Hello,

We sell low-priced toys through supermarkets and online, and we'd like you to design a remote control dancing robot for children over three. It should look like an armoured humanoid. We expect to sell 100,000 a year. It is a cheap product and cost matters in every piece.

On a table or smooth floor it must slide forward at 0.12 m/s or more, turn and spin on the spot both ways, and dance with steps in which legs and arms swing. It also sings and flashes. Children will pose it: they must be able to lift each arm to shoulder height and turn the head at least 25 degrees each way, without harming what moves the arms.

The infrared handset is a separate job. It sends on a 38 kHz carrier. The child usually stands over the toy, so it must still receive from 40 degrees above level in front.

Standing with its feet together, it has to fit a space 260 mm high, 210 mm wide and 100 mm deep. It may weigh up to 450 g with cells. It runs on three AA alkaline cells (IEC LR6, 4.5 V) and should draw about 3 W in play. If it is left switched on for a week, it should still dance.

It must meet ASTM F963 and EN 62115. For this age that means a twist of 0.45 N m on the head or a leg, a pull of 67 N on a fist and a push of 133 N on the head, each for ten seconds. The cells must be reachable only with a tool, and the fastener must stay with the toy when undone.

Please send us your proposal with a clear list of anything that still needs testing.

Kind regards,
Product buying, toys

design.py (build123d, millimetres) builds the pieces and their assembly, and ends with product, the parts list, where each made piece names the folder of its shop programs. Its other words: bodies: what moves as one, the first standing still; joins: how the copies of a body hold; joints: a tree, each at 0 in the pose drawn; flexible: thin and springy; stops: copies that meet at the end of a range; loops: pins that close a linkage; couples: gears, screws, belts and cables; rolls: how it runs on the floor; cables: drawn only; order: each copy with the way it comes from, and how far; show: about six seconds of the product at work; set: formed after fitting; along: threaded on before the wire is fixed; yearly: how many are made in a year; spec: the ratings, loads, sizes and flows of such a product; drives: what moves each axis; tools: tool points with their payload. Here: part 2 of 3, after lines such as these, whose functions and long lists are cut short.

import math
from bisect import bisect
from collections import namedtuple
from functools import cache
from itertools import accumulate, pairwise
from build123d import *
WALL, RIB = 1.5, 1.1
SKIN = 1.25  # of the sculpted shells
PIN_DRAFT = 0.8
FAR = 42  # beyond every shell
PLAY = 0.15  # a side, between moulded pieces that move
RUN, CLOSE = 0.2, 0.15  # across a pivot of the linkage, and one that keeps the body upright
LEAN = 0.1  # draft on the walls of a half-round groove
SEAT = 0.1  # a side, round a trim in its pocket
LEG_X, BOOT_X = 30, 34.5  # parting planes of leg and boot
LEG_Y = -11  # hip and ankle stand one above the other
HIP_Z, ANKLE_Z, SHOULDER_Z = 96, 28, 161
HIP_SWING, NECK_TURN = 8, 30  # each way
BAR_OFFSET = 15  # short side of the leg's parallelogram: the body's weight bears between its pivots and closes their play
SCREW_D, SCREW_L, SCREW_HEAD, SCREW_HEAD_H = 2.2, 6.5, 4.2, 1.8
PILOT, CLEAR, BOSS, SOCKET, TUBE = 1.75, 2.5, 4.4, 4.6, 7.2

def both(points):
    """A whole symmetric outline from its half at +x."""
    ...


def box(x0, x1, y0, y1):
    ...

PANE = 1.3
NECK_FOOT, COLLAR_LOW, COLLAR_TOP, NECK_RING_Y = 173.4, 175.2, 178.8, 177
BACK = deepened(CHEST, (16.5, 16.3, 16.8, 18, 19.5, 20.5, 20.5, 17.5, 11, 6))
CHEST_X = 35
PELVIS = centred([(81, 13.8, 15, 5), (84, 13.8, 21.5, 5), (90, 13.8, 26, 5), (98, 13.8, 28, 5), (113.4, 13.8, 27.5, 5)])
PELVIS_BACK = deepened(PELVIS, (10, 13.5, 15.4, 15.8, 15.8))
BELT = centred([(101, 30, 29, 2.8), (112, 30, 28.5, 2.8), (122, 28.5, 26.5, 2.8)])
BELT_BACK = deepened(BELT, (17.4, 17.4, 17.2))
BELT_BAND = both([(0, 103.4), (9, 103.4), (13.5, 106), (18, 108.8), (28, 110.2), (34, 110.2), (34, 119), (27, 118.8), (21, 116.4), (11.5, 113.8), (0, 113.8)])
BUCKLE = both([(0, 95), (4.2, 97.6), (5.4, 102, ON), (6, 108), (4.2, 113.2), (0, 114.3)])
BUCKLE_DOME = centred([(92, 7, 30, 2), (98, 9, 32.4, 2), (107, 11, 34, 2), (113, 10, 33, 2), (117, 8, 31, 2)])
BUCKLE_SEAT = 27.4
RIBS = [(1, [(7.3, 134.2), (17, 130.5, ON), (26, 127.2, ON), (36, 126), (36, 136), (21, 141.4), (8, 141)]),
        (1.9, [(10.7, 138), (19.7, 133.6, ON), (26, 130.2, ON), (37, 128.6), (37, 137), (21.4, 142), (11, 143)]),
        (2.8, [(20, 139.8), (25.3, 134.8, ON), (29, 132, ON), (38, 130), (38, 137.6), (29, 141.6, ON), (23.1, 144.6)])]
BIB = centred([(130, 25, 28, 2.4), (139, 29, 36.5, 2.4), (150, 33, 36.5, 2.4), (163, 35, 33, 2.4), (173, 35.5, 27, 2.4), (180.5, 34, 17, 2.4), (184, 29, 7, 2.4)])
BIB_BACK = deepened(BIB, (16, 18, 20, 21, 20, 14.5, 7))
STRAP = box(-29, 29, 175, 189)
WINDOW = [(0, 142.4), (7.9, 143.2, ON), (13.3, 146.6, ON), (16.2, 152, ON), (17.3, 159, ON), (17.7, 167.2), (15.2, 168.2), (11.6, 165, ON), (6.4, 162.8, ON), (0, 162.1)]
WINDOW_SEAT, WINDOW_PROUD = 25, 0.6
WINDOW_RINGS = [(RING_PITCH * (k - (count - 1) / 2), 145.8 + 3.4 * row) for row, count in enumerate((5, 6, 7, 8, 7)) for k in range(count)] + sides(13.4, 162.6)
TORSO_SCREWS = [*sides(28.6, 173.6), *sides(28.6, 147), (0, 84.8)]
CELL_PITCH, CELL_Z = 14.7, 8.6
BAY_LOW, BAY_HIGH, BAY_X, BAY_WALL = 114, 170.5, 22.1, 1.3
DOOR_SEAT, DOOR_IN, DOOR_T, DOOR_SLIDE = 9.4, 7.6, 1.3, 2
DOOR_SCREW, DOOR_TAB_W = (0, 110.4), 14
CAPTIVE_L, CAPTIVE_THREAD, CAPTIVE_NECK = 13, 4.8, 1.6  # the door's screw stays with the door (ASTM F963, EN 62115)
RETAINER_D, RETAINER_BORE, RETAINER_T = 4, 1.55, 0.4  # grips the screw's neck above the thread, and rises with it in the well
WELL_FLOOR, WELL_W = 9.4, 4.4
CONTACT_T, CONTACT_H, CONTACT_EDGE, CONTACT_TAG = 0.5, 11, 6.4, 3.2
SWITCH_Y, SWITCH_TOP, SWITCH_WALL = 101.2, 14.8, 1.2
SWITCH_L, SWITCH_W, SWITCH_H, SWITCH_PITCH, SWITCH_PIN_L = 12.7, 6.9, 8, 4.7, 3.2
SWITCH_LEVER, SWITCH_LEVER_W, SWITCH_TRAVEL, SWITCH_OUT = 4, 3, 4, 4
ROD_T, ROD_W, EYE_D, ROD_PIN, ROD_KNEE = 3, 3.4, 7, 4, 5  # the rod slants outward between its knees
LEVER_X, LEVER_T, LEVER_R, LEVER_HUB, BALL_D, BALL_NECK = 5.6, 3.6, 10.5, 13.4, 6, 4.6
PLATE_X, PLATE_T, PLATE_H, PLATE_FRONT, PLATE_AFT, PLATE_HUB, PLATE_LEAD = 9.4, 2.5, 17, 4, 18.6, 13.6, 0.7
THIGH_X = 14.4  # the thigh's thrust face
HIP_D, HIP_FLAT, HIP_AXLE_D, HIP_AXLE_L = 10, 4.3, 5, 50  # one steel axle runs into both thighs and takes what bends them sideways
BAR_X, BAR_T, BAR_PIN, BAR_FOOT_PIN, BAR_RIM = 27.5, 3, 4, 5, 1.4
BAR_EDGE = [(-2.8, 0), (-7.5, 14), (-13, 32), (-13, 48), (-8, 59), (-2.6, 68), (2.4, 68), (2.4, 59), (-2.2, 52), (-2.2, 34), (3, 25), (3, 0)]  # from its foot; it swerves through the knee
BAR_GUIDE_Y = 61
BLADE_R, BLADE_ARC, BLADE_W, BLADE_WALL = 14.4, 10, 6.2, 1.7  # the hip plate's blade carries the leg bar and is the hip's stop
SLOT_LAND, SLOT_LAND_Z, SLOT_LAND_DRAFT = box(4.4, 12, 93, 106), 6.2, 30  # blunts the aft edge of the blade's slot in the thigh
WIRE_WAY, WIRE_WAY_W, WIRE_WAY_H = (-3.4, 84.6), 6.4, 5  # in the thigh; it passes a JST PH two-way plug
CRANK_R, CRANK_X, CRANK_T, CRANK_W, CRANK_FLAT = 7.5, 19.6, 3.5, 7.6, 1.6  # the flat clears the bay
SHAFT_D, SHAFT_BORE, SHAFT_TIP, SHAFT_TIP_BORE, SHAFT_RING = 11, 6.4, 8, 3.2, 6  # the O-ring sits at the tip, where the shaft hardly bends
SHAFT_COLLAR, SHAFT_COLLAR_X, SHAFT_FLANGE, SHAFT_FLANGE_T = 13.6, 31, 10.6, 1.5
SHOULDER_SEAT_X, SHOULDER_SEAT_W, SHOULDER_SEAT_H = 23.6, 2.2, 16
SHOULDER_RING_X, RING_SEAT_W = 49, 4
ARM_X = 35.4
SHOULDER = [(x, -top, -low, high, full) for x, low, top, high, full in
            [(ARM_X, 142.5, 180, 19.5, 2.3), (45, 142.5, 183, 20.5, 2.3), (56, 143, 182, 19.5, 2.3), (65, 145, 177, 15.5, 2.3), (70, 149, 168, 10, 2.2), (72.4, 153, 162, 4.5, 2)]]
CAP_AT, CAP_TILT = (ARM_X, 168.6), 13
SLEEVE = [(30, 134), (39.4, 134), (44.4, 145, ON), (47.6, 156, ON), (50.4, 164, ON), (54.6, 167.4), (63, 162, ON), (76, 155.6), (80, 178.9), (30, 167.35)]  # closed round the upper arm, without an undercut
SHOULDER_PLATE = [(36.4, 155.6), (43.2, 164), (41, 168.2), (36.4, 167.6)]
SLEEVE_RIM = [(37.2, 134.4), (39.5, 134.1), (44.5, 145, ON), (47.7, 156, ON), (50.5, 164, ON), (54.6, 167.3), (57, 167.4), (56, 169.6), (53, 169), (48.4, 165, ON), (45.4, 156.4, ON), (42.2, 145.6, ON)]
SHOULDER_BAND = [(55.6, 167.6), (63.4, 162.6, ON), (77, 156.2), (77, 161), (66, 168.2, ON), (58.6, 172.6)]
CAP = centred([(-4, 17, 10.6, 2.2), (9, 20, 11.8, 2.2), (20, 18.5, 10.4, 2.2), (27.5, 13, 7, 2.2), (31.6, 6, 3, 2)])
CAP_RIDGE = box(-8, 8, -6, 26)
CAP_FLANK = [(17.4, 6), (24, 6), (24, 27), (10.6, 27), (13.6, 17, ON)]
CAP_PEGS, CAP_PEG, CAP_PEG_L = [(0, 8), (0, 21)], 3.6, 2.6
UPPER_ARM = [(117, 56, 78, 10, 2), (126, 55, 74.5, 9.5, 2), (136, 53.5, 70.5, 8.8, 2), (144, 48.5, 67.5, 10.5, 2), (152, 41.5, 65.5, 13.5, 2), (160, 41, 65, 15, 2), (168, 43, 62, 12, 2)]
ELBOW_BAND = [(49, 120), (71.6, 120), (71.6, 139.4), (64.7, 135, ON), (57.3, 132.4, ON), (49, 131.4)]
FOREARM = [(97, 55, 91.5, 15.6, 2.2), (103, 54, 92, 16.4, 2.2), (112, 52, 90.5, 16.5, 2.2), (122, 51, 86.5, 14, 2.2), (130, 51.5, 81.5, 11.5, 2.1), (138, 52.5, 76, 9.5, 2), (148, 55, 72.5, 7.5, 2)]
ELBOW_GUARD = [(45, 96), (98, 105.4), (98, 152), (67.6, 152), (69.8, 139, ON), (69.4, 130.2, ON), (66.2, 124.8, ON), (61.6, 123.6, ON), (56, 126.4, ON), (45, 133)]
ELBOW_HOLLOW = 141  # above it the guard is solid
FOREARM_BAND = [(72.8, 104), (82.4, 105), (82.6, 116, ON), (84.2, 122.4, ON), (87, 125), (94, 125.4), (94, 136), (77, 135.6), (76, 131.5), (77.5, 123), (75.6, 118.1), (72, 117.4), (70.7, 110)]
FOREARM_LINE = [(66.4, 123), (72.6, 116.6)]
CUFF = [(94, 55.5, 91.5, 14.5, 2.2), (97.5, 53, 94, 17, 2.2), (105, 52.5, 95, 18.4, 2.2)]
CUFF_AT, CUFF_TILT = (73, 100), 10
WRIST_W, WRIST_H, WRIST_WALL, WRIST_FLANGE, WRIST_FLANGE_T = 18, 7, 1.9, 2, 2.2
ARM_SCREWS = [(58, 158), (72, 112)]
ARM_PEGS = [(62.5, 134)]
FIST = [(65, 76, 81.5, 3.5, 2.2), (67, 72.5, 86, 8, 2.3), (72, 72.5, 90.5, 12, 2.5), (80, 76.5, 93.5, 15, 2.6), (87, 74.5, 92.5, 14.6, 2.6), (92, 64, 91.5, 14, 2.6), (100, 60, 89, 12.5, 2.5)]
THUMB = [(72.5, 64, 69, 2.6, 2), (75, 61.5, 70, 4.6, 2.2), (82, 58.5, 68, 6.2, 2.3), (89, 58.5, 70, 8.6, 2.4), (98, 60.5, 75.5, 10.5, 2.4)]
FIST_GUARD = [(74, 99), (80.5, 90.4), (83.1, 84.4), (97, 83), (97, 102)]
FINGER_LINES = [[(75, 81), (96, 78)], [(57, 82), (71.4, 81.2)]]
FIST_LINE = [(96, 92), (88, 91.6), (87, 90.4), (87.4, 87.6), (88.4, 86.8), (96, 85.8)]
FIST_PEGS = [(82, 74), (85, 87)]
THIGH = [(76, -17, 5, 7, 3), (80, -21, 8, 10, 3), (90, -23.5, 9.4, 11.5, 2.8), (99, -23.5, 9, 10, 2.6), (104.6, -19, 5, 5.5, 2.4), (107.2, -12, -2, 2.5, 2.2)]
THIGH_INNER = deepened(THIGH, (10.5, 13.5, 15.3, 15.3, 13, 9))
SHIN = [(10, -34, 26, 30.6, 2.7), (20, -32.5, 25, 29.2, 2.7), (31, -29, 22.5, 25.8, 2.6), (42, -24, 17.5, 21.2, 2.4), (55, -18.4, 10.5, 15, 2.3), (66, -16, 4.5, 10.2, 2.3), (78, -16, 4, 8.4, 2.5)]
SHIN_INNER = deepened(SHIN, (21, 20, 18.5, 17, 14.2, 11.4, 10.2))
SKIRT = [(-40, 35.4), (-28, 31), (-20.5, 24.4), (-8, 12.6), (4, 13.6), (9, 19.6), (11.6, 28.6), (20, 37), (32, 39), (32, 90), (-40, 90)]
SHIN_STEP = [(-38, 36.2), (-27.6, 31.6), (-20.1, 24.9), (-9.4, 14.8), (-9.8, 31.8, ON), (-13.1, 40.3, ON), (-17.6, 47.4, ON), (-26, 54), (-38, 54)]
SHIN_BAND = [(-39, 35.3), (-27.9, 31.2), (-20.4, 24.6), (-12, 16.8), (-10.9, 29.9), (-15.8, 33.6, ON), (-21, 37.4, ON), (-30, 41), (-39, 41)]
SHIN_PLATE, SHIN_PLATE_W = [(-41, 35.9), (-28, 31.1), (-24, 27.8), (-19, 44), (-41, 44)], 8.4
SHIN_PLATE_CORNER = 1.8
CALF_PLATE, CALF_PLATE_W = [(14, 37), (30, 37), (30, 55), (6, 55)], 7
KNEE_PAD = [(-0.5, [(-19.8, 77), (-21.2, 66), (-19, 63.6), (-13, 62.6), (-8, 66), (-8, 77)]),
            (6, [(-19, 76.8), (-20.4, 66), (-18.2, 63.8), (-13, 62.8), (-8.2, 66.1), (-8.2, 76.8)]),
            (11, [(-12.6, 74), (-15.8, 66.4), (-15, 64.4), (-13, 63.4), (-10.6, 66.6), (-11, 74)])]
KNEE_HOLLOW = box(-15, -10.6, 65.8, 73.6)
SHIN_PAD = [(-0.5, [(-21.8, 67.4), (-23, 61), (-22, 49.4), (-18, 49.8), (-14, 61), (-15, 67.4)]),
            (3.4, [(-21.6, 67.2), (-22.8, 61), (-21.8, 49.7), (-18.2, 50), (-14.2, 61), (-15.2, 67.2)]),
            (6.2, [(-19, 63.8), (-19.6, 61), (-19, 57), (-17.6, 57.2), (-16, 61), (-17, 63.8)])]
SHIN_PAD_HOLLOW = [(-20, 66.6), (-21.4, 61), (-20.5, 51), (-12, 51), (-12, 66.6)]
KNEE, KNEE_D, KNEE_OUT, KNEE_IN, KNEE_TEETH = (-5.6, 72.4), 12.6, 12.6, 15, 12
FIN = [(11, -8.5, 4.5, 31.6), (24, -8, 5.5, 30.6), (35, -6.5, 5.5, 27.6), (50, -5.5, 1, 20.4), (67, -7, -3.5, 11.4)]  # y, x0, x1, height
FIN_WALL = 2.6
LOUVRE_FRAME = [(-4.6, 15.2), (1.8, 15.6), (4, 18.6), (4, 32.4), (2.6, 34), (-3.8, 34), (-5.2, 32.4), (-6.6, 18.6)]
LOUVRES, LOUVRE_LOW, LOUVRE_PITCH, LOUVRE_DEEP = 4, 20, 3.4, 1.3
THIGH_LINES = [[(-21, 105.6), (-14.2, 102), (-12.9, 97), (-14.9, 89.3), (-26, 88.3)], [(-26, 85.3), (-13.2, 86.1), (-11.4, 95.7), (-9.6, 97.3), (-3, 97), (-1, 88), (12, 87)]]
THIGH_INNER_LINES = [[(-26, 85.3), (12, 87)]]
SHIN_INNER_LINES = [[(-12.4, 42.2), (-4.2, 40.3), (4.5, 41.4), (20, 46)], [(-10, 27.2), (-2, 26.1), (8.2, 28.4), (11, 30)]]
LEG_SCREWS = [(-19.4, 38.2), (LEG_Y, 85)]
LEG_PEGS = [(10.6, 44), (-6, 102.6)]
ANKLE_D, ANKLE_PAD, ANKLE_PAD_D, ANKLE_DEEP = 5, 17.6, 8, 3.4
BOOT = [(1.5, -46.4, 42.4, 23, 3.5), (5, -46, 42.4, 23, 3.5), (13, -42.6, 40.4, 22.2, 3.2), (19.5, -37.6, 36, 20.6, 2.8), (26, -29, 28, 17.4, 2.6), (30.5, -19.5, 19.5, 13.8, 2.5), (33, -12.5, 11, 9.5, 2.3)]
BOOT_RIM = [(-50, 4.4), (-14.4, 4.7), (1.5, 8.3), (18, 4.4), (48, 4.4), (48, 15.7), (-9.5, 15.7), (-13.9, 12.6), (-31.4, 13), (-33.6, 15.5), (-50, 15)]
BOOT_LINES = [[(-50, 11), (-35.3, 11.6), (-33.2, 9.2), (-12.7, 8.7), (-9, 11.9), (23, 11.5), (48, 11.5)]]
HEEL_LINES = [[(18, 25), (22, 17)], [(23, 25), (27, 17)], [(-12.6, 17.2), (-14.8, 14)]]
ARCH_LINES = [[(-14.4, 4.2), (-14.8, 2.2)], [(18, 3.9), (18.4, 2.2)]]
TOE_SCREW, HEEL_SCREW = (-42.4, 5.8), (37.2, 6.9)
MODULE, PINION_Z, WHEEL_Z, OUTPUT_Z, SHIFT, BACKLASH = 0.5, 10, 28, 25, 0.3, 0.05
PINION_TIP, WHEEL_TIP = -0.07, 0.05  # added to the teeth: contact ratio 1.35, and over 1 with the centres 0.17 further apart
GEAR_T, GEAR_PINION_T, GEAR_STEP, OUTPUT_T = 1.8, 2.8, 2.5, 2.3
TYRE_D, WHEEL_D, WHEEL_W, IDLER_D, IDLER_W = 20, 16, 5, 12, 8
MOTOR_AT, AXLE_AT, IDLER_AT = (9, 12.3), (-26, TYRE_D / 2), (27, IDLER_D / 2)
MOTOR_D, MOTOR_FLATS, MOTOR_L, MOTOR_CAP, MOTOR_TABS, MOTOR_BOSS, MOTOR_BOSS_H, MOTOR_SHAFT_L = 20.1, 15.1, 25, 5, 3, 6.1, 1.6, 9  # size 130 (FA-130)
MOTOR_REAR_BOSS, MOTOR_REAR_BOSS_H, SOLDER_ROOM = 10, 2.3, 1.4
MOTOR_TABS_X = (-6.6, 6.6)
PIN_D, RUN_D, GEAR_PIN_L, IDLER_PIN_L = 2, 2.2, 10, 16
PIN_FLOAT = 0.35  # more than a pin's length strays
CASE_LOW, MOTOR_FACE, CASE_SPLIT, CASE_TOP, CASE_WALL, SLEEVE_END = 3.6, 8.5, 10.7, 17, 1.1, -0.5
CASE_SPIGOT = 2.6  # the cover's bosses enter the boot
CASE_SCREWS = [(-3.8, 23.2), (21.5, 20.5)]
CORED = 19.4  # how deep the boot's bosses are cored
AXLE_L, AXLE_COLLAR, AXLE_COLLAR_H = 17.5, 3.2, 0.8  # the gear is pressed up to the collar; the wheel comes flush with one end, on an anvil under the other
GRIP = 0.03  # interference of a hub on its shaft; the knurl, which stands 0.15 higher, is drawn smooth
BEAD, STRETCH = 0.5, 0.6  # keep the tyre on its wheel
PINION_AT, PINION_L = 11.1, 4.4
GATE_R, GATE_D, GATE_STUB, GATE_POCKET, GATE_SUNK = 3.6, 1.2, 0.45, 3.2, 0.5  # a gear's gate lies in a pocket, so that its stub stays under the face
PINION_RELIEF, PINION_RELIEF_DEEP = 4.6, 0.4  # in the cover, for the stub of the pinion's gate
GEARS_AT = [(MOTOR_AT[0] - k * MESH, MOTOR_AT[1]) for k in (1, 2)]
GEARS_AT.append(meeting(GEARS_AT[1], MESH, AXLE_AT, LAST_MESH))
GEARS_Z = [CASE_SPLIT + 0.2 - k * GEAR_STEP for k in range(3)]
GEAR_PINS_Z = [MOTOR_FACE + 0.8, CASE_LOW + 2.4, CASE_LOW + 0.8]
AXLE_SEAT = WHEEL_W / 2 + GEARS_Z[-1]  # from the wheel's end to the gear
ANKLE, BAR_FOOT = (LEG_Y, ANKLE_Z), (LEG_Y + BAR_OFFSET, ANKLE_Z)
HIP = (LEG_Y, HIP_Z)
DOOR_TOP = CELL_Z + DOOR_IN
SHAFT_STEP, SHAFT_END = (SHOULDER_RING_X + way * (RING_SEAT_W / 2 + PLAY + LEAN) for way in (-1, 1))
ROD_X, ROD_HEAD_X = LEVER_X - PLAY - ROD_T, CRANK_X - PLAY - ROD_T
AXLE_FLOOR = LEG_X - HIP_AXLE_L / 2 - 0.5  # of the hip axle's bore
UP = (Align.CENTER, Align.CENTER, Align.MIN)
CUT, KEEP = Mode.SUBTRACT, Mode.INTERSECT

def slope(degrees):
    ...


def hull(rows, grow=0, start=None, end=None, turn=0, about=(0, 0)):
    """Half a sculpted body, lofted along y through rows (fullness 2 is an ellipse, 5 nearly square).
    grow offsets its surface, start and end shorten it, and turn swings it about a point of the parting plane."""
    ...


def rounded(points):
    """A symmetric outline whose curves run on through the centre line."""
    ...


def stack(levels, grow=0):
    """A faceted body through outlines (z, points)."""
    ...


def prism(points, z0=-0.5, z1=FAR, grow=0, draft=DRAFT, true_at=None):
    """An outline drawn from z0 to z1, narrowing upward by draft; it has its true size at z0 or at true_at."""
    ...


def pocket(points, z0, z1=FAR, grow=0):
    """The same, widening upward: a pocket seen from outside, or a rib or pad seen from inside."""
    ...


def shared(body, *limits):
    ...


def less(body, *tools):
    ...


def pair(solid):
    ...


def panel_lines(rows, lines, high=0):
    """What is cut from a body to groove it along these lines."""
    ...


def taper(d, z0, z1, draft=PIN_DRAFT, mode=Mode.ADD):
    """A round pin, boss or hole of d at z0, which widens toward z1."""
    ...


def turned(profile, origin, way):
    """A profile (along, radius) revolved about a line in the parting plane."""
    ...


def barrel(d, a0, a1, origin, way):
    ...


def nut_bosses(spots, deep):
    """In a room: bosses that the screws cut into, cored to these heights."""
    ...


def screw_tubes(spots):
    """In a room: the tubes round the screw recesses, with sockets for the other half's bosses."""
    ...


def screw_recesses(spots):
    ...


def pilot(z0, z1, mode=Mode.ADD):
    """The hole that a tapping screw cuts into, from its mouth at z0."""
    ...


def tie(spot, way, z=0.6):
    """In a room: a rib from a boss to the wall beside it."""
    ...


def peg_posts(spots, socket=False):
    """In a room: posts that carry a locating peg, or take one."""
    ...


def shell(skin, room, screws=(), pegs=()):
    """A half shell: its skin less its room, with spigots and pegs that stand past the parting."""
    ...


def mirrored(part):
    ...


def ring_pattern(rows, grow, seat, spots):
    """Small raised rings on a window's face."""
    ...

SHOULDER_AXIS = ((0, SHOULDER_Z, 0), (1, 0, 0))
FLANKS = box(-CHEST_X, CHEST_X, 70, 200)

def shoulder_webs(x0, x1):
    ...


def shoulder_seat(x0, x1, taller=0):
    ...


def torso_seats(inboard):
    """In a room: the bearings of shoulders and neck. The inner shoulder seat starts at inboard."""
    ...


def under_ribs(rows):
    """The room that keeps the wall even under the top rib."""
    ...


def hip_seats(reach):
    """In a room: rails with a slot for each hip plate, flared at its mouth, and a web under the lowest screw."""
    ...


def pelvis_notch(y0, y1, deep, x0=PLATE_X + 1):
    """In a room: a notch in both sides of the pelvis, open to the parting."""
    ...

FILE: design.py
def arch(grow, y0, y1):
    """The door's inner section, grown: round over the outer cells and flat between them."""
    with BuildPart() as part:
        with BuildSketch(Plane.XZ.offset(-y1)) as section:
            with Locations((0, CELL_Z)):
                SlotCenterToCenter(2 * CELL_PITCH, 2 * (DOOR_IN + grow))
        extrude(section.sketch, y1 - y0)
    return part.part


DOOR = box(-CELL_PITCH - DOOR_IN - DOOR_T, CELL_PITCH + DOOR_IN + DOOR_T, BELT[0][0], BAY_HIGH + BAY_WALL)
BAY = box(-BAY_X, BAY_X, BAY_LOW, BAY_HIGH)
SWITCH_BODY = box(-SWITCH_L / 2, SWITCH_L / 2, SWITCH_Y - SWITCH_W / 2, SWITCH_Y + SWITCH_W / 2)
CONTACT_ROWS = [(BAY_HIGH - CONTACT_T / 2, -1, 1), (BAY_LOW + CONTACT_T / 2, 1, -1)]  # y, the bridge's side, the terminal's cell


def screw_well(wide, z0, z1, mode=Mode.ADD):
    """The slot in which the door's screw, undone, slides with the door; it widens toward z1."""
    x, y = DOOR_SCREW
    with BuildSketch(Plane.XY.offset(z0)) as plan:
        SlotCenterPoint((x, y - DOOR_SLIDE / 2), (x, y), wide)
    extrude(plan.sketch, z1 - z0, taper=-PIN_DRAFT, mode=mode)


@cache
def torso_back_skin():
    with BuildPart() as skin:
        add(shared(hull(BACK), prism(FLANKS, draft=PIN_DRAFT)))
        high, points = RIBS[-1]
        add(shared(hull(BACK, high, 123, 150), *pair(prism(points, true_at=15))))
        add(shared(hull(BIB_BACK, start=170), prism(STRAP)))
        add(pocket(both([(0, COLLAR_TOP), (20, COLLAR_TOP), (21.4, 181), (23, 190), (0, 190)]), -2), mode=CUT)
        add(shared(hull(BELT_BACK), prism(BELT_BAND, draft=PIN_DRAFT, true_at=10)))
        add(prism(box(-DOOR_TAB_W / 2 - 2.5, DOOR_TAB_W / 2 + 2.5, BAY_HIGH, BAY_HIGH + 6), 10, DOOR_TOP + DOOR_T + WALL))  # the door's catch
        add(pocket(DOOR, DOOR_SEAT, grow=PLAY), mode=CUT)
        add(hull(PELVIS_BACK))
        add(prism(SWITCH_BODY, SWITCH_TOP - 1, SWITCH_TOP + SWITCH_WALL, grow=SWITCH_WALL))
        for y0, y1 in ((BAY_LOW - BAY_WALL - 0.1, BAY_LOW + 0.4), (BAY_HIGH - 0.4, BAY_HIGH + BAY_WALL + 1)):  # the bay's end walls carry the door
            add(shared(arch(-SEAT, y0 - 1, y1 + 1), prism(box(-30, 30, y0, y1), DOOR_SEAT - 0.5, draft=PIN_DRAFT)))
        with BuildPart(mode=CUT):  # the bay, less the ribs between the cells and the lips that hold the contacts
            add(prism(BAY, BAY_WALL, draft=-0.5))
            add(pair(prism(box(CELL_PITCH / 2 - 0.6, CELL_PITCH / 2 + 0.6, BAY_LOW + 8, BAY_HIGH - 8), 0, 4.6, draft=2)), mode=CUT)
            for y, side, cell in CONTACT_ROWS:
                for x0, x1 in ((side * CELL_PITCH * 1.5, side * (CELL_PITCH + CONTACT_EDGE - 1)), (cell * (CONTACT_EDGE - 1), cell * (CELL_PITCH - CONTACT_EDGE + 1)),
                               (cell * (CELL_PITCH + CONTACT_EDGE - 1), cell * CELL_PITCH * 1.5)):
                    x0, x1 = (math.copysign(BAY_X + 1, x) if abs(x) > BAY_X - 0.1 else x for x in (x0, x1))
                    add(prism(box(*sorted((x0, x1)), *sorted((y + side * (CONTACT_T / 2 + SEAT), y + side * (CONTACT_T / 2 + SEAT + 1)))), 0, 3.6, draft=0), mode=CUT)
        screw_well(WELL_W + 2 * RIB, DOOR_TOP, DOOR_TOP - 1)  # the door's lug is drawn down on this rim
        screw_well(WELL_W, WELL_FLOOR + RETAINER_T, DOOR_TOP + 1, CUT)
        with Locations(DOOR_SCREW):
            taper(RETAINER_D + 2 * SEAT, WELL_FLOOR, WELL_FLOOR + 1, mode=CUT)
            pilot(WELL_FLOOR + 0.5, DOOR_TOP + DOOR_T - CAPTIVE_L - 0.4, CUT)
        screw_recesses(TORSO_SCREWS)
        split(bisect_by=Plane.XY)
    return skin.part


@cache
def torso_back_room():
    with BuildPart() as room:
        add(shared(hull(BACK, -SKIN, start=BAY_LOW), prism(box(-CHEST_X, CHEST_X, 70, COLLAR_TOP), grow=-WALL, draft=PIN_DRAFT)))
        add(shared(hull(BIB_BACK, -SKIN, start=172, end=BIB[-1][0] - 0.4), *pair(prism(box(23.4, 27.4, 176, 189), -0.8))))
        add(under_ribs(BACK))
        add(shared(hull(BELT_BACK, -WALL), prism(BELT_BAND, grow=-WALL, draft=PIN_DRAFT, true_at=10)))
        add(pocket(DOOR, DOOR_SEAT - WALL, grow=WALL), mode=CUT)
        add(hull(PELVIS_BACK, -WALL, start=PELVIS[0][0] + 0.9, end=BAY_LOW - BAY_WALL + 0.3))
        add(pocket(BAY, -2, grow=BAY_WALL - 0.1), mode=CUT)
        torso_seats(BAY_X + 0.5)
        hip_seats(LEG_Y + PLATE_AFT)
        blade = BLADE_R * math.sin(math.radians(BLADE_ARC)) + BLADE_W / 2 + PLAY
        pelvis_notch(HIP_Z - blade, HIP_Z + blade, LEG_Y + BLADE_R + BLADE_W / 2 + PLAY)
        screw_well(WELL_W + 2 * RIB, WELL_FLOOR - RIB, DOOR_TOP + 1, CUT)
        with Locations(DOOR_SCREW):
            taper(BOSS + 0.6, DOOR_TOP + DOOR_T - CAPTIVE_L - WALL, WELL_FLOOR, mode=CUT)
        screw_tubes(TORSO_SCREWS)
        add(pocket(SWITCH_BODY, SWITCH_TOP - 4, grow=SWITCH_WALL), mode=CUT)
        add(prism(SWITCH_BODY, SWITCH_TOP - 4.2, SWITCH_TOP, grow=SEAT, true_at=SWITCH_TOP))
        slot = (SWITCH_LEVER + SWITCH_TRAVEL + 1) / 2
        add(prism(box(-slot, slot, SWITCH_Y - SWITCH_LEVER_W / 2 - 0.5, SWITCH_Y + SWITCH_LEVER_W / 2 + 0.5), SWITCH_TOP - 1, DOOR_TOP + 1))
        add(prism(box(-DOOR_TAB_W / 2, DOOR_TAB_W / 2, BAY_HIGH + BAY_WALL + 0.2, BAY_HIGH + BAY_WALL + DOOR_SLIDE), -0.6, DOOR_TOP + DOOR_T + SEAT, grow=0.3, draft=PIN_DRAFT, true_at=DOOR_TOP))
        for y, side, cell in CONTACT_ROWS:  # the contacts' tags pass the floor
            for x in (cell * CELL_PITCH, side * CELL_PITCH / 2):
                add(prism(box(x - CONTACT_TAG / 2 - SEAT, x + CONTACT_TAG / 2 + SEAT, *sorted((y - side * (CONTACT_T / 2 + 0.04), y + side * 0.6))), -0.5, BAY_WALL + 0.2, draft=0))
    return room.part


def make_torso_back():
    with BuildPart() as part:
        shell(torso_back_skin(), torso_back_room())
    return part.part


@cache
def battery_door_skin():
    low, high, top = BAY_LOW - BAY_WALL, BAY_HIGH + BAY_WALL, DOOR_TOP + DOOR_T
    with BuildPart() as skin:
        add(shared(arch(DOOR_T, low - 1, high + 1), prism(box(-30, 30, low, high), DOOR_SEAT, draft=PIN_DRAFT)))
        for end, inside in ((high + DOOR_SLIDE - 0.2, high - 2), (DOOR_SCREW[1] - SCREW_HEAD / 2 - 1, low + 2)):  # tongue and lug
            add(prism(box(-DOOR_TAB_W / 2, DOOR_TAB_W / 2, *sorted((end, inside))), DOOR_SEAT, top, draft=PIN_DRAFT, true_at=top))
        with Locations(DOOR_SCREW):
            taper(CLEAR, DOOR_TOP - 0.3, top, draft=0, mode=CUT)
        with Locations((0, low + 8, top)):  # a grip for the thumb
            with GridLocations(1, 2.5, 1, 3):
                Box(12, 1, 0.8)
    return skin.part


def battery_door_room():
    return arch(0, DOOR_SCREW[1] - 6, BAY_HIGH + 6)


def make_battery_door():
    with BuildPart() as part:
        shell(battery_door_skin(), battery_door_room())
    return part.part


@cache
def chest_window_skin():
    with BuildPart() as skin:
        add(shared(hull(BIB, WINDOW_PROUD, 138, 174), prism(rounded(WINDOW), WINDOW_SEAT)))
        add(ring_pattern(BIB, WINDOW_PROUD, WINDOW_SEAT, WINDOW_RINGS))
    return skin.part


@cache
def chest_window_room():
    return shared(hull(BIB, WINDOW_PROUD - PANE), prism(rounded(WINDOW), WINDOW_SEAT - 1, grow=-PANE))


def make_chest_window():
    with BuildPart() as part:
        shell(chest_window_skin(), chest_window_room())
    return part.part


@cache
def buckle_skin():
    return shared(hull(BUCKLE_DOME), prism(BUCKLE, BUCKLE_SEAT))


@cache
def buckle_room():
    return shared(hull(BUCKLE_DOME, -WALL), prism(BUCKLE, BUCKLE_SEAT - 1, grow=-WALL))


def make_buckle():
    with BuildPart() as part:
        shell(buckle_skin(), buckle_room())
    return part.part


# ---------------------------------------------------------------- arms

CUFF_FRAME = Pos(*CUFF_AT) * Rot(0, 0, CUFF_TILT) * Pos(-CUFF_AT[0], -CUFF_AT[1])
CAP_FRAME = Plane((*CAP_AT, 0), x_dir=(0, 0, 1), z_dir=(-math.sin(math.radians(CAP_TILT)), math.cos(math.radians(CAP_TILT)), 0))
WRIST = box(CUFF_AT[0] - WRIST_W / 2, CUFF_AT[0] + WRIST_W / 2, CUFF[0][0] - 1.5, CUFF[0][0] + WALL + 1)

@cache
def arm_front_skin():
    with BuildPart() as skin:
        add(shared(hull(SHOULDER, turn=-90), prism(SLEEVE, draft=1)))
        add(shared(hull(SHOULDER, 0.6, turn=-90), prism(SHOULDER_PLATE, 10, true_at=19)))
        add(shared(hull(SHOULDER, 0.8, turn=-90), prism(SHOULDER_BAND, draft=2.5, true_at=5)))
        add(shared(hull(SHOULDER, 0.5, turn=-90), prism(SLEEVE_RIM, draft=1)))
        add(hull(UPPER_ARM))
        add(shared(hull(UPPER_ARM, 1.1, 119, 144), prism(ELBOW_BAND, true_at=8)))
        add(less(shared(hull(FOREARM), prism(ELBOW_GUARD, draft=6, true_at=11)), panel_lines(FOREARM, [FOREARM_LINE])))
        add(shared(hull(FOREARM, 1.3), prism(FOREARM_BAND, draft=2.5, true_at=12)))
        add(CUFF_FRAME * hull(CUFF))
        split(bisect_by=Plane.XY)
    return skin.part


@cache
def arm_back_skin():
    with BuildPart() as skin:
        add(arm_front_skin())
        screw_recesses(ARM_SCREWS)
    return skin.part


@cache
def arm_hollow():
    with BuildPart() as room:
        add(shared(hull(SHOULDER, -SKIN, start=ARM_X + WALL, turn=-90), prism(SLEEVE, grow=-SKIN, draft=1)))
        add(hull(UPPER_ARM, -SKIN, end=166))
        add(prism(box(SHOULDER_RING_X - 2, ARM_SCREWS[0][0] + 2.4, SHOULDER_Z, SHOULDER_Z + 8.6), -0.7, 5.4))
        add(shared(hull(FOREARM, -SKIN, end=ELBOW_HOLLOW), prism([(45, 93.4), (98, 102.8), *ELBOW_GUARD[2:]], -0.7, grow=-WALL, draft=6, true_at=11)))
        add(CUFF_FRAME * hull(CUFF, -SKIN, start=CUFF[0][0] + 0.5, end=CUFF[-1][0] - 1.3))
        add(CUFF_FRAME * prism(WRIST, -0.6, WRIST_H + SEAT, grow=SEAT))
        add([shoulder_seat(ARM_X, ARM_X + SHOULDER_SEAT_W), shoulder_seat(SHOULDER_RING_X - RING_SEAT_W / 2, SHOULDER_RING_X + RING_SEAT_W / 2, 3)], mode=CUT)
        add(shoulder_webs(ARM_X + 1, SHOULDER_RING_X)[0], mode=CUT)  # the arm's top is the upper web
        r, tip, flange = (SHAFT_D + RUN) / 2, SHAFT_TIP / 2 + PLAY, SHAFT_FLANGE / 2 + 2 * PLAY
        near, far, end = SHAFT_STEP + PLAY, SHAFT_END - PLAY, SHAFT_END + SHAFT_FLANGE_T + 0.5
        add(turned([(ARM_X - 1, 0), (ARM_X - 1, r), (near - LEAN / 2, r), (near, tip), (far, tip), (far + LEAN / 2, flange), (end, flange), (end + LEAN, 0)], *SHOULDER_AXIS))
        for _, y in CAP_PEGS:
            add(barrel(CAP_PEG + SEAT, -CAP_PEG_L - 0.4, 1, CAP_FRAME.from_local_coords((0, y)), CAP_FRAME.z_dir))
    return room.part


@cache
def arm_front_room():
    with BuildPart() as room:
        add(arm_hollow())
        nut_bosses(ARM_SCREWS, (10.4, 14.4))
        peg_posts(ARM_PEGS)
    return room.part


@cache
def arm_back_room():
    with BuildPart() as room:
        add(arm_hollow())
        screw_tubes(ARM_SCREWS)
        peg_posts(ARM_PEGS, socket=True)
    return room.part


@cache
def make_left_arm_front():
    with BuildPart() as part:
        shell(arm_front_skin(), arm_front_room(), ARM_SCREWS, ARM_PEGS)
    return part.part


@cache
def make_right_arm_back():
    with BuildPart() as part:
        shell(arm_back_skin(), arm_back_room())
    return part.part


def make_right_arm_front():
    return mirrored(make_left_arm_front())


def make_left_arm_back():
    return mirrored(make_right_arm_back())


def cap_end(inset):
    return Plane((0, inset, 0), z_dir=(0, 1, -slope(CAP_TILT)))


@cache
def shoulder_cap_skin():
    with BuildPart() as skin:
        add(hull(CAP))
        add(shared(hull(CAP, 0.5), prism(CAP_RIDGE, true_at=10)))
        add(shared(hull(CAP, 0.5), *pair(prism(CAP_FLANK, true_at=5))))
        split(bisect_by=cap_end(0))
        split(bisect_by=Plane.XY)
    return skin.part


@cache
def shoulder_cap_room():
    with BuildPart() as room:
        add(hull(CAP, -SKIN, end=CAP[-1][0] - 0.6))
        split(bisect_by=cap_end(WALL))
        with Locations(*CAP_PEGS):
            taper(CAP_PEG + 0.4, -2, FAR, mode=CUT)
    return room.part


def cap_pegs():
    with BuildPart() as pegs:
        with Locations(*CAP_PEGS):
            taper(CAP_PEG, 0, -CAP_PEG_L, draft=-PIN_DRAFT)
    return pegs.part


def make_shoulder_cap():
    with BuildPart() as part:
        shell(shoulder_cap_skin(), shoulder_cap_room())
        add(cap_pegs())
    return part.part


def below_cuff(inset):
    return CUFF_FRAME * prism(box(45, 105, 50, CUFF[0][0] - PLAY - inset), draft=0.5)


@cache
def fist_skin():
    with BuildPart() as skin:
        add(less(hull(FIST), panel_lines(FIST, FINGER_LINES[:1])))
        add(less(hull(THUMB), panel_lines(THUMB, FINGER_LINES[1:])))
        add(less(shared(hull(FIST, 0.7), prism(FIST_GUARD, true_at=14)), panel_lines(FIST, [FIST_LINE], 0.7)))
        add(below_cuff(0), mode=KEEP)
        top = CUFF[0][0] + WALL + PLAY
        add(CUFF_FRAME * prism(WRIST, -0.6, WRIST_H))
        add(CUFF_FRAME * prism(box(WRIST[0][0] - WRIST_FLANGE, WRIST[1][0] + WRIST_FLANGE, top, top + WRIST_FLANGE_T), -0.7, WRIST_H + WRIST_FLANGE, draft=PIN_DRAFT))
        split(bisect_by=Plane.XY)
    return skin.part


@cache
def fist_room(socket):
    with BuildPart() as room:
        add(hull(FIST, -SKIN))
        add(hull(THUMB, -SKIN))
        add(below_cuff(WALL), mode=KEEP)
        add(CUFF_FRAME * prism(box(WRIST[0][0] + WRIST_WALL, WRIST[1][0] - WRIST_WALL, CUFF[0][0] - 3, CUFF[0][0] + 6), -0.7, WRIST_H - WRIST_WALL))
        peg_posts(FIST_PEGS, socket)
    return room.part


def make_fist_peg_half():
    with BuildPart() as part:
        shell(fist_skin(), fist_room(False), pegs=FIST_PEGS)
    return part.part


def make_fist_socket_half():
    with BuildPart() as part:
        shell(fist_skin(), fist_room(True))
        mirror(about=Plane.YZ, mode=Mode.REPLACE)
    return part.part


# ---------------------------------------------------------------- legs


def fin(sunk=0, rows=FIN):
    """The ridge down the outside of the shin."""
    section = lambda y, x0, x1, z: Wire.make_polygon([(x, y, h - sunk) for x, h in ((x0 - 4.4, z - 8), (x0 - 2.6, z - 3), (x0, z), (x1, z), (x1 + 2.6, z - 3), (x1 + 4.4, z - 8))])
    return Solid.make_loft([section(*row) for row in rows], ruled=True)


def louvres():
    """Slats in the fin's sunken frame, each highest at its lower edge."""
    def face(y):
        (y0, *_, z0), (y1, *_, z1) = next(rows for rows in pairwise(FIN) if y <= rows[1][0])
        return z0 + (z1 - z0) * (y - y0) / (y1 - y0)

    with BuildPart() as slats:
        with BuildSketch(Plane.YZ):
            for y in (LOUVRE_LOW + k * LOUVRE_PITCH for k in range(LOUVRES)):
                top = y + LOUVRE_PITCH - 0.2
                Polygon((y, face(y) - 2), (top, face(top) - 2), (top, face(top) - LOUVRE_DEEP - 0.1), (y + 0.7, face(y) - 0.4), (y + 0.2, face(y) - 0.3), align=None)
        extrude(amount=FIN[1][2] - FIN[1][1], both=True)
    return slats.part


def leg_body(thigh, shin, lines, shin_lines, knee):
    """Thigh, shin, their armour and the knee disc, alike on both halves."""
    add(hull(shin))
    if shin_lines:
        add(panel_lines(shin, shin_lines), mode=CUT)
    else:
        add(fin())
    add(shared(hull(shin, 0.5, None, 58), prism(SHIN_STEP, true_at=15)))
    add(shared(hull(shin, 1.2, None, 48), prism(SHIN_BAND, true_at=15)))
    top, side = SHIN_PLATE[-1][1], SHIN_PLATE_W - SHIN_PLATE_CORNER
    clipped = prism(box(-60, 0, 10, top), side - 8, SHIN_PLATE_W + 1, draft=45, true_at=side)
    add(shared(shared(hull(shin, 2.2, None, 50), prism(SHIN_PLATE, z1=SHIN_PLATE_W, true_at=8)), clipped))
    add(shared(hull(shin, 1.3, 32, 60), prism(CALF_PLATE, z1=CALF_PLATE_W)))
    add(prism(SKIRT, -2, true_at=15, grow=-0.5), mode=KEEP)
    add(less(hull(thigh), panel_lines(thigh, lines)))
    add(stack(KNEE_PAD))
    add(stack(SHIN_PAD))
    with BuildPart() as disc:
        with Locations(KNEE):
            taper(KNEE_D - 1.2, knee, 3, draft=6)
            chamfer(disc.edges().sort_by(Axis.Z)[-1], 0.7)
            taper(KNEE_D - 5, knee - 0.5, knee + 1, draft=5, mode=CUT)
            with PolarLocations(KNEE_D / 2 - 2.4, KNEE_TEETH):
                taper(1.1, knee - 0.5, knee + 1, draft=5, mode=CUT)
            taper(3.2, knee + 0.2, knee - 1, draft=20)
    add(disc.part)


def leg_hollow(thigh, shin, knee, ankle, bar):
    """In a room: the leg's hollow, open under the skirt, and the peg that enters the boot."""
    add(hull(shin, -SKIN, end=SHIN[-1][0] + 2))
    add(shared(hull(shin, 1.1 - SKIN, None, 48), prism(SHIN_BAND, -0.9, grow=-SKIN, true_at=15)))
    add(hull(thigh, -SKIN, start=THIGH[0][0] + 0.4))
    add(stack([(-0.8, KNEE_PAD[0][1]), KNEE_PAD[1]], -WALL))
    add(prism(SHIN_PAD_HOLLOW, -0.7, 2.6))
    add(prism(KNEE_HOLLOW, -0.6, KNEE_PAD[2][0] - 2.8))
    add(pocket(box(LEG_Y + 6, LEG_Y + BAR_OFFSET + 4, BAR_GUIDE_Y, BAR_GUIDE_Y + RIB), bar + PLAY), mode=CUT)  # keeps the leg bar from bowing
    with Locations(KNEE):
        taper(KNEE_D - 4.4, knee - 2, 2, draft=3)
    with Locations(ANKLE):
        taper(ANKLE_PAD_D - 1, ankle + PLAY, FAR, mode=CUT)
        taper(ANKLE_D, ankle + 1, ankle - ANKLE_DEEP, draft=-PIN_DRAFT, mode=CUT)
        taper(ANKLE_D - 2.6, ankle + 2.8, ankle - ANKLE_DEEP - 1)


@cache
def leg_outer_skin():
    with BuildPart() as skin:
        leg_body(THIGH, SHIN, THIGH_LINES, [], KNEE_OUT)
        add(less(pocket(LOUVRE_FRAME, 24), fin(LOUVRE_DEEP), louvres()), mode=CUT)
        split(bisect_by=Plane.XY)
    return skin.part


@cache
def leg_outer_room():
    with BuildPart() as room:
        add(fin(FIN_WALL, FIN[:-1]))
        leg_hollow(THIGH, SHIN, KNEE_OUT, BOOT_X - LEG_X + ANKLE_PAD, BAR_X + BAR_T - LEG_X)
        add(pocket(box(BAR_FOOT[0] - BAR_PIN, THIGH[2][2], HIP_Z - RIB / 2, HIP_Z + RIB / 2), BAR_X + BAR_T + 4 * PLAY - LEG_X), mode=CUT)  # keeps the bar on its pin
        nut_bosses(LEG_SCREWS, (11, 7.6))
        peg_posts(LEG_PEGS)
    return room.part


def blade_section(centre, z, grow=0, swing=0):
    """The hip plate's blade, curved about the hip, or the slot in which it swings."""
    with BuildSketch(Plane.XY.offset(z)) as section:
        with BuildLine() as path:
            CenterArc(centre, BLADE_R, -BLADE_ARC - swing, 2 * (BLADE_ARC + swing))
        SlotArc(path.line.edge(), BLADE_W + 2 * grow)
    return section.sketch


def hip_slot():
    """In a room: the rimmed slot whose ends are the hip's stops."""
    face, swing = LEG_X - THIGH_X, HIP_SWING - math.degrees((PLAY + 0.06) / BLADE_R)
    extrude(blade_section(HIP, face - 6.5, PLAY + WALL, swing), 7, taper=-PIN_DRAFT, mode=CUT)
    extrude(blade_section(HIP, 2, PLAY + 0.12, swing), face - 1, taper=0.5)


@cache
def leg_inner_skin():
    with BuildPart() as skin:
        leg_body(THIGH_INNER, SHIN_INNER, THIGH_INNER_LINES, SHIN_INNER_LINES, KNEE_IN)
        add(prism(SLOT_LAND, SLOT_LAND_Z, LEG_X - THIGH_X, draft=-SLOT_LAND_DRAFT), mode=CUT)
        with BuildPart() as journal:
            with Locations(HIP):
                taper(PLATE_HUB, LEG_X - THIGH_X, 8, draft=2)
                taper(HIP_D, LEG_X - THIGH_X, LEG_X - LEVER_X, draft=-0.55)
                chamfer(journal.edges().sort_by(Axis.Z)[-1], 0.4)
            for way in (1, -1):  # two flats turn the lever
                add(pocket(box(HIP[0] - 6, HIP[0] + 6, *sorted((HIP_Z + way * HIP_FLAT, HIP_Z + way * 6))), LEG_X - PLATE_X + PLAY), mode=CUT)
        with Locations(HIP):
            taper(HIP_AXLE_D + 0.08, AXLE_FLOOR, LEG_X, draft=0.52, mode=CUT)
            taper(HIP_AXLE_D + 0.2, LEG_X - LEVER_X - 0.5, LEG_X - LEVER_X, draft=45, mode=CUT)
        screw_recesses(LEG_SCREWS)
        split(bisect_by=Plane.XY)
    return skin.part


@cache
def leg_inner_room():
    with BuildPart() as room:
        leg_hollow(THIGH_INNER, SHIN_INNER, KNEE_IN, LEG_X - BOOT_X + ANKLE_PAD, LEG_X - BAR_X)
        for x, y in ((LEG_Y, THIGH[-1][0]), (THIGH[2][1], HIP_Z), LEG_SCREWS[1]):  # ribs tie the axle's tube to the thigh
            tie(HIP, (x - LEG_Y, y - HIP_Z), AXLE_FLOOR)
        with Locations(HIP):
            taper(HIP_D - 1.4, AXLE_FLOOR - WALL, FAR, mode=CUT)
        hip_slot()
        x, y = WIRE_WAY
        add(prism(box(x - WIRE_WAY_W / 2, x + WIRE_WAY_W / 2, y - WIRE_WAY_H / 2, y + WIRE_WAY_H / 2), 5, LEG_X - THIGH_X, true_at=LEG_X - THIGH_X))
        screw_tubes(LEG_SCREWS)
        peg_posts(LEG_PEGS, socket=True)
    return room.part


@cache
def make_left_leg_outer():
    with BuildPart() as part:
        shell(leg_outer_skin(), leg_outer_room(), LEG_SCREWS, LEG_PEGS)
    return part.part


@cache
def make_right_leg_inner():
    with BuildPart() as part:
        shell(leg_inner_skin(), leg_inner_room())
    return part.part


def make_right_leg_outer():
    return mirrored(make_left_leg_outer())


def make_left_leg_inner():
    return mirrored(make_right_leg_inner())


# ---------------------------------------------------------------- boots; both take the same drive, with its gears on the left


@cache
def boot_body():
    with BuildPart() as body:
        add(hull(BOOT))
        add(panel_lines(BOOT, HEEL_LINES + ARCH_LINES), mode=CUT)
        add(less(shared(hull(BOOT, 0.7, None, 19), prism(BOOT_RIM, draft=PIN_DRAFT, true_at=20)), panel_lines(BOOT, BOOT_LINES, 0.7)))
        with Locations(ANKLE):
            taper(ANKLE_PAD_D + 1.6, ANKLE_PAD, -0.6)
            taper(ANKLE_PAD_D - 0.2, ANKLE_PAD, FAR, draft=5, mode=CUT)
        split(bisect_by=Plane.XY)
    return body.part


@cache
def boot_skin(inner):
    with BuildPart() as skin:
        add(boot_body())
        screw_recesses([TOE_SCREW if inner else HEEL_SCREW])
    return skin.part


@cache
def boot_room(inner, gears):
    bar_near, bar_far = BOOT_X - BAR_X - BAR_T, BOOT_X - BAR_X
    with BuildPart() as room:
        add(hull(BOOT, -SKIN, start=BOOT[0][0] + SKIN, end=BOOT[-1][0] - 0.2))
        if not inner:  # the heel's tube joins sole and wall
            add(pocket(box(HEEL_SCREW[0] - 2.6, 45, 0, HEEL_SCREW[1] + 2.6), -2), mode=CUT)
        screw_tubes([TOE_SCREW if inner else HEEL_SCREW])
        nut_bosses([HEEL_SCREW if inner else TOE_SCREW], [9])
        with Locations(ANKLE):
            taper(ANKLE_PAD_D + 0.8, ANKLE_PAD - ANKLE_DEEP - 0.3, FAR, mode=CUT)
            taper(ANKLE_D + 0.2, ANKLE_PAD + 1, 2)
        with Locations(IDLER_AT):
            taper(BOSS - 0.4, IDLER_W / 2 + 2 * PLAY, FAR, mode=CUT)
            taper(PIN_D + 0.02, IDLER_PIN_L / 2 + PIN_FLOAT, 0)
        tie(IDLER_AT, (0, -4), IDLER_W / 2 + 1)
        for (x, _), long, wide in ((AXLE_AT, 17, WHEEL_W), (IDLER_AT, 13, IDLER_W)):  # the wheels stand through the sole
            add(prism(box(x - long / 2, x + long / 2, 0, 4), -0.6, wide / 2 + 0.5))
        if inner:  # the leg bar's peg, and the way for bar and wires through the top
            add(pocket(box(BAR_FOOT[0] - 2.4, BAR_FOOT[0] + 2.4, ANKLE_Z, 40), bar_far + 0.7), mode=CUT)
            add(prism(box(BAR_FOOT[0] - 7, BAR_FOOT[0] + 5.4, ANKLE_Z, 40), -0.6, bar_far + 0.5))
            with Locations(BAR_FOOT):
                taper(BAR_FOOT_PIN + 1.6, bar_far + PLAY, FAR, mode=CUT)
                taper(BAR_FOOT_PIN, bar_near - PLAY, bar_far + 1, draft=0, mode=CUT)
                pilot(bar_near - 1, bar_near + SCREW_L + 1)
        if gears:  # sockets for the gear cover's two bosses, room for the output gear's case, and a rib that bears on the case above the wheel
            x, y = GEARS_AT[2]
            add(pocket(box(x - WALL / 2, x + WALL / 2, y + WHEEL_ROOM / 2 + CASE_WALL + 0.2, 40), MOTOR_FACE), mode=CUT)
            add(prism(box(AXLE_AT[0] - 5.6, AXLE_AT[0] + 5.6, -0.1, 4.2), -0.7, CASE_SPLIT + CASE_WALL + 0.6))
            for spot, z in ((GEARS_AT[0], CASE_TOP), (AXLE_AT, CASE_SPLIT + CASE_WALL)):
                with Locations(spot):
                    taper(TUBE - 0.4, z + SEAT, FAR, mode=CUT)
                    taper(SOCKET - 0.1, z + CASE_SPIGOT + 0.8, z - 0.5)
                    taper(SOCKET - 1.4, max(CORED, z + CASE_SPIGOT + 0.8), z)
        else:  # sockets for the gear frame's bosses, a cradle for the motor's rear boss, and room to solder its tags
            with Locations(*CASE_SCREWS):
                taper(TUBE - 0.4, -SLEEVE_END + 0.5, FAR, mode=CUT)
                taper(SOCKET - 0.15, 3 + SEAT, 0)
                taper(SOCKET - 1.4, CORED - 4.6, 0)
            (x, y), rear = MOTOR_AT, MOTOR_L - MOTOR_FACE
            add(pocket(box(x - WALL, x + WALL, 0, y + MOTOR_FLATS / 2), rear + SEAT), mode=CUT)
            with Locations(MOTOR_AT):
                taper(MOTOR_REAR_BOSS + SEAT, rear + MOTOR_REAR_BOSS_H + 0.6, rear - 1)
                with Locations(*[(tab, 0) for tab in MOTOR_TABS_X]):
                    taper(BOSS, rear + MOTOR_TABS + SOLDER_ROOM, rear, draft=5)
    return room.part


def boot_half(inner, gears):
    with BuildPart() as part:
        shell(boot_skin(inner), boot_room(inner, gears), [HEEL_SCREW if inner else TOE_SCREW])
        if not gears:
            mirror(about=Plane.YZ, mode=Mode.REPLACE)
    return part.part


def make_left_boot_outer():
    return boot_half(inner=False, gears=True)


def make_left_boot_inner():
    return boot_half(inner=True, gears=False)


def make_right_boot_outer():
    return boot_half(inner=False, gears=False)


def make_right_boot_inner():
    return boot_half(inner=True, gears=True)


# ---------------------------------------------------------------- foot drive


def teeth(count, shift, longer):
    """The outline of a 20 degree involute gear, with a tooth on +x."""
    pitch, pressure = MODULE * count / 2, math.radians(20)
    base, root, tip = pitch * math.cos(pressure), pitch - MODULE * (1.25 - shift), pitch + MODULE * (1 + shift) + longer
    involute = lambda a: math.tan(a) - a
    thick = (MODULE * (math.pi / 2 + 2 * shift * math.tan(pressure)) - BACKLASH) / (2 * pitch)
    half = lambda r: thick + involute(pressure) - involute(math.acos(min(base / r, 1)))
    at = lambda k, r, side: Vector(r, 0).rotate(Axis.Z, 360 * k / count + side * math.degrees(half(r)))
    flank = [max(root, base), (max(root, base) + tip) / 2, tip]
    edges = []
    for k in range(count):
        edges += [Edge.make_three_point_arc(*(at(k, r, side) for r in flank)) for side in (-1, 1)]
        edges += [Edge.make_line(at(k, tip, -1), at(k, tip, 1)), Edge.make_line(at(k, root, 1), at(k + 1, root, -1))]
        if base > root:
            edges += [Edge.make_line(at(k, root, side), at(k, base, side)) for side in (-1, 1)]
    return Face(Wire(edges))


def toothed(count, z0, z1):
    with BuildSketch(Plane.XY.offset(z0)) as section:
        add(teeth(count, SHIFT, PINION_TIP) if count == PINION_Z else teeth(count, -SHIFT, WHEEL_TIP))
    extrude(section.sketch, z1 - z0)


def bore(d, z0, z1, lead=0.25):
    """A through hole with a lead-in at each end."""
    taper(d, z0, z1, draft=0, mode=CUT)
    taper(d, z0 + lead, z0, draft=45, mode=CUT)
    taper(d, z1 - lead, z1, draft=45, mode=CUT)


def gate_pocket(face):
    floor = face - GATE_SUNK
    with Locations((GATE_R, 0)):
        taper(GATE_POCKET, face, floor, draft=-15, mode=CUT)
        taper(GATE_D, floor + GATE_STUB, floor, draft=5)


def make_pinion():
    with BuildPart() as gear:
        toothed(PINION_Z, 0, PINION_L)
        bore(PIN_D - GRIP, 0, PINION_L)
    return gear.part


def make_compound_gear():
    with BuildPart() as gear:
        toothed(PINION_Z, 0, GEAR_PINION_T)
        toothed(WHEEL_Z, GEAR_PINION_T, GEAR_PINION_T + GEAR_T)
        bore(RUN_D, 0, GEAR_PINION_T + GEAR_T)
        gate_pocket(GEAR_PINION_T + GEAR_T)
    return gear.part


def make_output_gear():
    with BuildPart() as gear:
        toothed(OUTPUT_Z, 0, OUTPUT_T)
        bore(PIN_D - GRIP, 0, OUTPUT_T)
        gate_pocket(OUTPUT_T)
    return gear.part


def make_axle():
    with BuildPart() as axle:
        Cylinder(PIN_D / 2, AXLE_L, align=UP)
        chamfer(axle.edges().filter_by(GeomType.CIRCLE), 0.2)
        taper(AXLE_COLLAR, AXLE_SEAT - AXLE_COLLAR_H, AXLE_SEAT, draft=0)
    return axle.part


def disc_wheel(d, wide, rim, hole, hub_end, crown=0):
    """A rim and a hub on a web in the middle."""
    for way in (1, -1):
        taper(d, 0, way * wide / 2, draft=-crown)
        with BuildPart() as relief:
            taper(d - 2 * rim - 0.2, way * 0.7, way * wide / 2, draft=2)
            taper(BOSS, way * wide / 2, way * 0.7, draft=2, mode=CUT)
        add(relief.part, mode=CUT)
    taper(BOSS, hub_end, wide / 2, draft=0)
    bore(hole, -wide / 2, hub_end)


def make_wheel():
    with BuildPart() as wheel:
        disc_wheel(WHEEL_D, WHEEL_W, 1.2, PIN_D - GRIP, CASE_LOW - PLAY)
        with BuildSketch():
            Circle(WHEEL_D / 2 + BEAD)
            Circle(WHEEL_D / 2 - BEAD, mode=CUT)
        extrude(amount=0.6, both=True)
    return wheel.part


def make_tyre():
    with BuildPart() as tyre:
        Cylinder(TYRE_D / 2, WHEEL_W)
        fillet(tyre.edges().filter_by(GeomType.CIRCLE), 0.6)
        Cylinder((WHEEL_D - STRETCH) / 2, WHEEL_W, mode=CUT)
        Cylinder((WHEEL_D - STRETCH) / 2 + BEAD + 0.1, 1.4, mode=CUT)
    return tyre.part

def make_idler():
    with BuildPart() as idler:
        disc_wheel(IDLER_D, IDLER_W, 1.3, RUN_D, IDLER_W / 2 + 0.1, crown=1)
        fillet(idler.edges().filter_by(GeomType.CIRCLE).group_by(SortBy.RADIUS)[-2], 0.5)
    return idler.part


WHEEL_ROOM = MODULE * (WHEEL_Z + 2 - 2 * SHIFT) + 0.8
OUTPUT_ROOM = MODULE * (OUTPUT_Z + 2 - 2 * SHIFT) + 0.8
PINION_ROOM = MODULE * (PINION_Z + 2 + 2 * SHIFT) + 1
WELLS = [(GEARS_AT[1], PINION_ROOM), (GEARS_AT[2], WHEEL_ROOM), (AXLE_AT, OUTPUT_ROOM)]
DOMES = [(MOTOR_AT, PINION_ROOM), (GEARS_AT[0], WHEEL_ROOM), (GEARS_AT[1], WHEEL_ROOM)]


def motor_outline(grow):
    with BuildSketch() as section:
        Circle(MOTOR_D / 2 + grow)
        Rectangle(2 * MOTOR_D, MOTOR_FLATS + 2 * grow, mode=KEEP)
    return section.sketch.face()


def motor_body(grow, z0, z1, draft=0):
    with BuildPart() as body:
        loft([Pos(*MOTOR_AT, z) * motor_outline(grow + abs(z - z0) * slope(draft)) for z in (z0, z1)])
    return body.part


def case_outline(z, wall):
    """The outline that frame and cover share."""
    with BuildSketch(Plane.XY.offset(z)) as plan:
        with Locations(*GEARS_AT):
            Circle(WHEEL_ROOM / 2 + wall + 0.1)
        with Locations(AXLE_AT):
            Circle(OUTPUT_ROOM / 2 + wall)
        add(Pos(*MOTOR_AT) * motor_outline(wall + 0.2))
        for ear, hub in zip(CASE_SCREWS, (GEARS_AT[0], MOTOR_AT)):
            SlotCenterPoint([(a + b) / 2 for a, b in zip(ear, hub)], ear, BOSS - 1 + 2 * wall)
    return plan.sketch.face()


def case_plate(z0, z1):
    loft([case_outline(z0, CASE_WALL + 0.06), case_outline(z1, CASE_WALL)], ruled=True)


def make_gear_frame():
    floor = CASE_LOW + 1.3
    with BuildPart() as frame:
        case_plate(MOTOR_FACE, CASE_SPLIT)
        for spot, d in WELLS:
            with Locations(spot):
                taper(d + 2 * CASE_WALL - 0.15, CASE_LOW, MOTOR_FACE)
        add(motor_body(CASE_WALL + 0.05, SLEEVE_END, MOTOR_FACE, PIN_DRAFT))
        add(motor_body(0.03, MOTOR_FACE, SLEEVE_END, PIN_DRAFT), mode=CUT)
        for spot, d in WELLS:
            with Locations(spot):
                taper(d - 0.1, floor, CASE_SPLIT, mode=CUT)
        for spot, z in zip(GEARS_AT[1:], GEARS_Z[1:]):
            with Locations(spot):
                taper(BOSS - 0.4, z - PLAY, floor, draft=1)
        for spot, z in zip(GEARS_AT, GEAR_PINS_Z):
            with Locations(spot):
                taper(PIN_D + 0.02, z, CASE_SPLIT, mode=CUT)
        with Locations(AXLE_AT):
            bore(RUN_D, CASE_LOW, floor, 0.2)
        with Locations(MOTOR_AT):
            taper(MOTOR_BOSS + 0.1, MOTOR_FACE, CASE_SPLIT, draft=0, mode=CUT)
        with Locations(*CASE_SCREWS):
            taper(BOSS - 0.1, -3, MOTOR_FACE)
            pilot(CASE_SPLIT, -3, CUT)
    return frame.part


def make_gear_cover():
    top, roof = CASE_SPLIT + CASE_WALL, CASE_TOP - 1.3
    with BuildPart() as cover:
        case_plate(CASE_SPLIT, top)
        for spot, d in DOMES:
            with Locations(spot):
                taper(d + 2 * CASE_WALL - 0.1, CASE_TOP, top)
        for spot, z in ((GEARS_AT[0], CASE_TOP + CASE_SPIGOT + 0.6), (GEARS_AT[1], CASE_TOP + 0.3), (GEARS_AT[2], roof - 0.1), (AXLE_AT, top + CASE_SPIGOT)):
            with Locations(spot):
                taper(BOSS, z, top)
        for spot, d in DOMES:
            with Locations(spot):
                taper(d - 0.1, roof, CASE_SPLIT, mode=CUT)
        with Locations(GEARS_AT[1]):
            taper(BOSS - 0.75, GEARS_Z[1] + GEAR_PINION_T + GEAR_T + PLAY, roof, draft=1)
        for spot, z in zip(GEARS_AT, GEAR_PINS_Z):
            with Locations(spot):
                taper(PIN_D + 0.02, z + GEAR_PIN_L + PIN_FLOAT, CASE_SPLIT, mode=CUT)
        with Locations(AXLE_AT):
            bore(RUN_D, CASE_SPLIT, top + CASE_SPIGOT)
        with Locations(MOTOR_AT):
            taper(PINION_RELIEF, roof + PINION_RELIEF_DEEP, roof, draft=15, mode=CUT)
        with Locations(MOTOR_AT, *CASE_SCREWS):
            taper(CLEAR, CASE_SPLIT, CASE_TOP, draft=0, mode=CUT)
    return cover.part


# ---------------------------------------------------------------- linkage

ROD_FOOT, ROD_HEAD = (LEG_Y + LEVER_R, HIP_Z), (-CRANK_R, SHOULDER_Z)


def make_leg_bar():
    eyes = [((0, 0), BAR_FOOT_PIN + CLOSE), ((0, HIP_Z - ANKLE_Z), BAR_PIN + CLOSE)]
    with BuildPart() as bar:
        with BuildSketch() as plan:
            Polygon(*reversed(BAR_EDGE), align=None)
            fillet(plan.vertices().filter_by(lambda v: 0 < v.Y < HIP_Z - ANKLE_Z), 6)
            for spot, d in eyes:
                with Locations(spot):
                    Circle(d / 2 + BAR_RIM)
        extrude(amount=BAR_T)
        for spot, d in eyes:
            with Locations(spot):
                bore(d, 0, BAR_T, 0.3)
    return bar.part


def rod_line(z):
    """The rod from the side, z above its inner face."""
    long, rise = math.dist(ROD_FOOT, ROD_HEAD), ROD_HEAD_X - ROD_X
    return [(0, z), (ROD_KNEE, z), (long - ROD_KNEE, rise + z), (long, rise + z)]


def make_arm_rod():
    inner, outer = rod_line(0), rod_line(ROD_T)
    with BuildPart() as rod:
        with BuildSketch(Plane.YZ):
            Polygon(*inner, *reversed(outer), align=None)
        extrude(amount=ROD_W / 2, both=True)
        for y, z in (inner[0], inner[-1]):
            with Locations((0, y)):
                taper(EYE_D, z, z + ROD_T, draft=0)
                bore(ROD_PIN + RUN, z, z + ROD_T, 0.3)
    return rod.part


def blade_core():
    with BuildPart() as core:
        extrude(blade_section((0, 0), 0, -BLADE_WALL + 0.1), BAR_X - PLAY - PLATE_X - 2, taper=PIN_DRAFT)
    return core.part
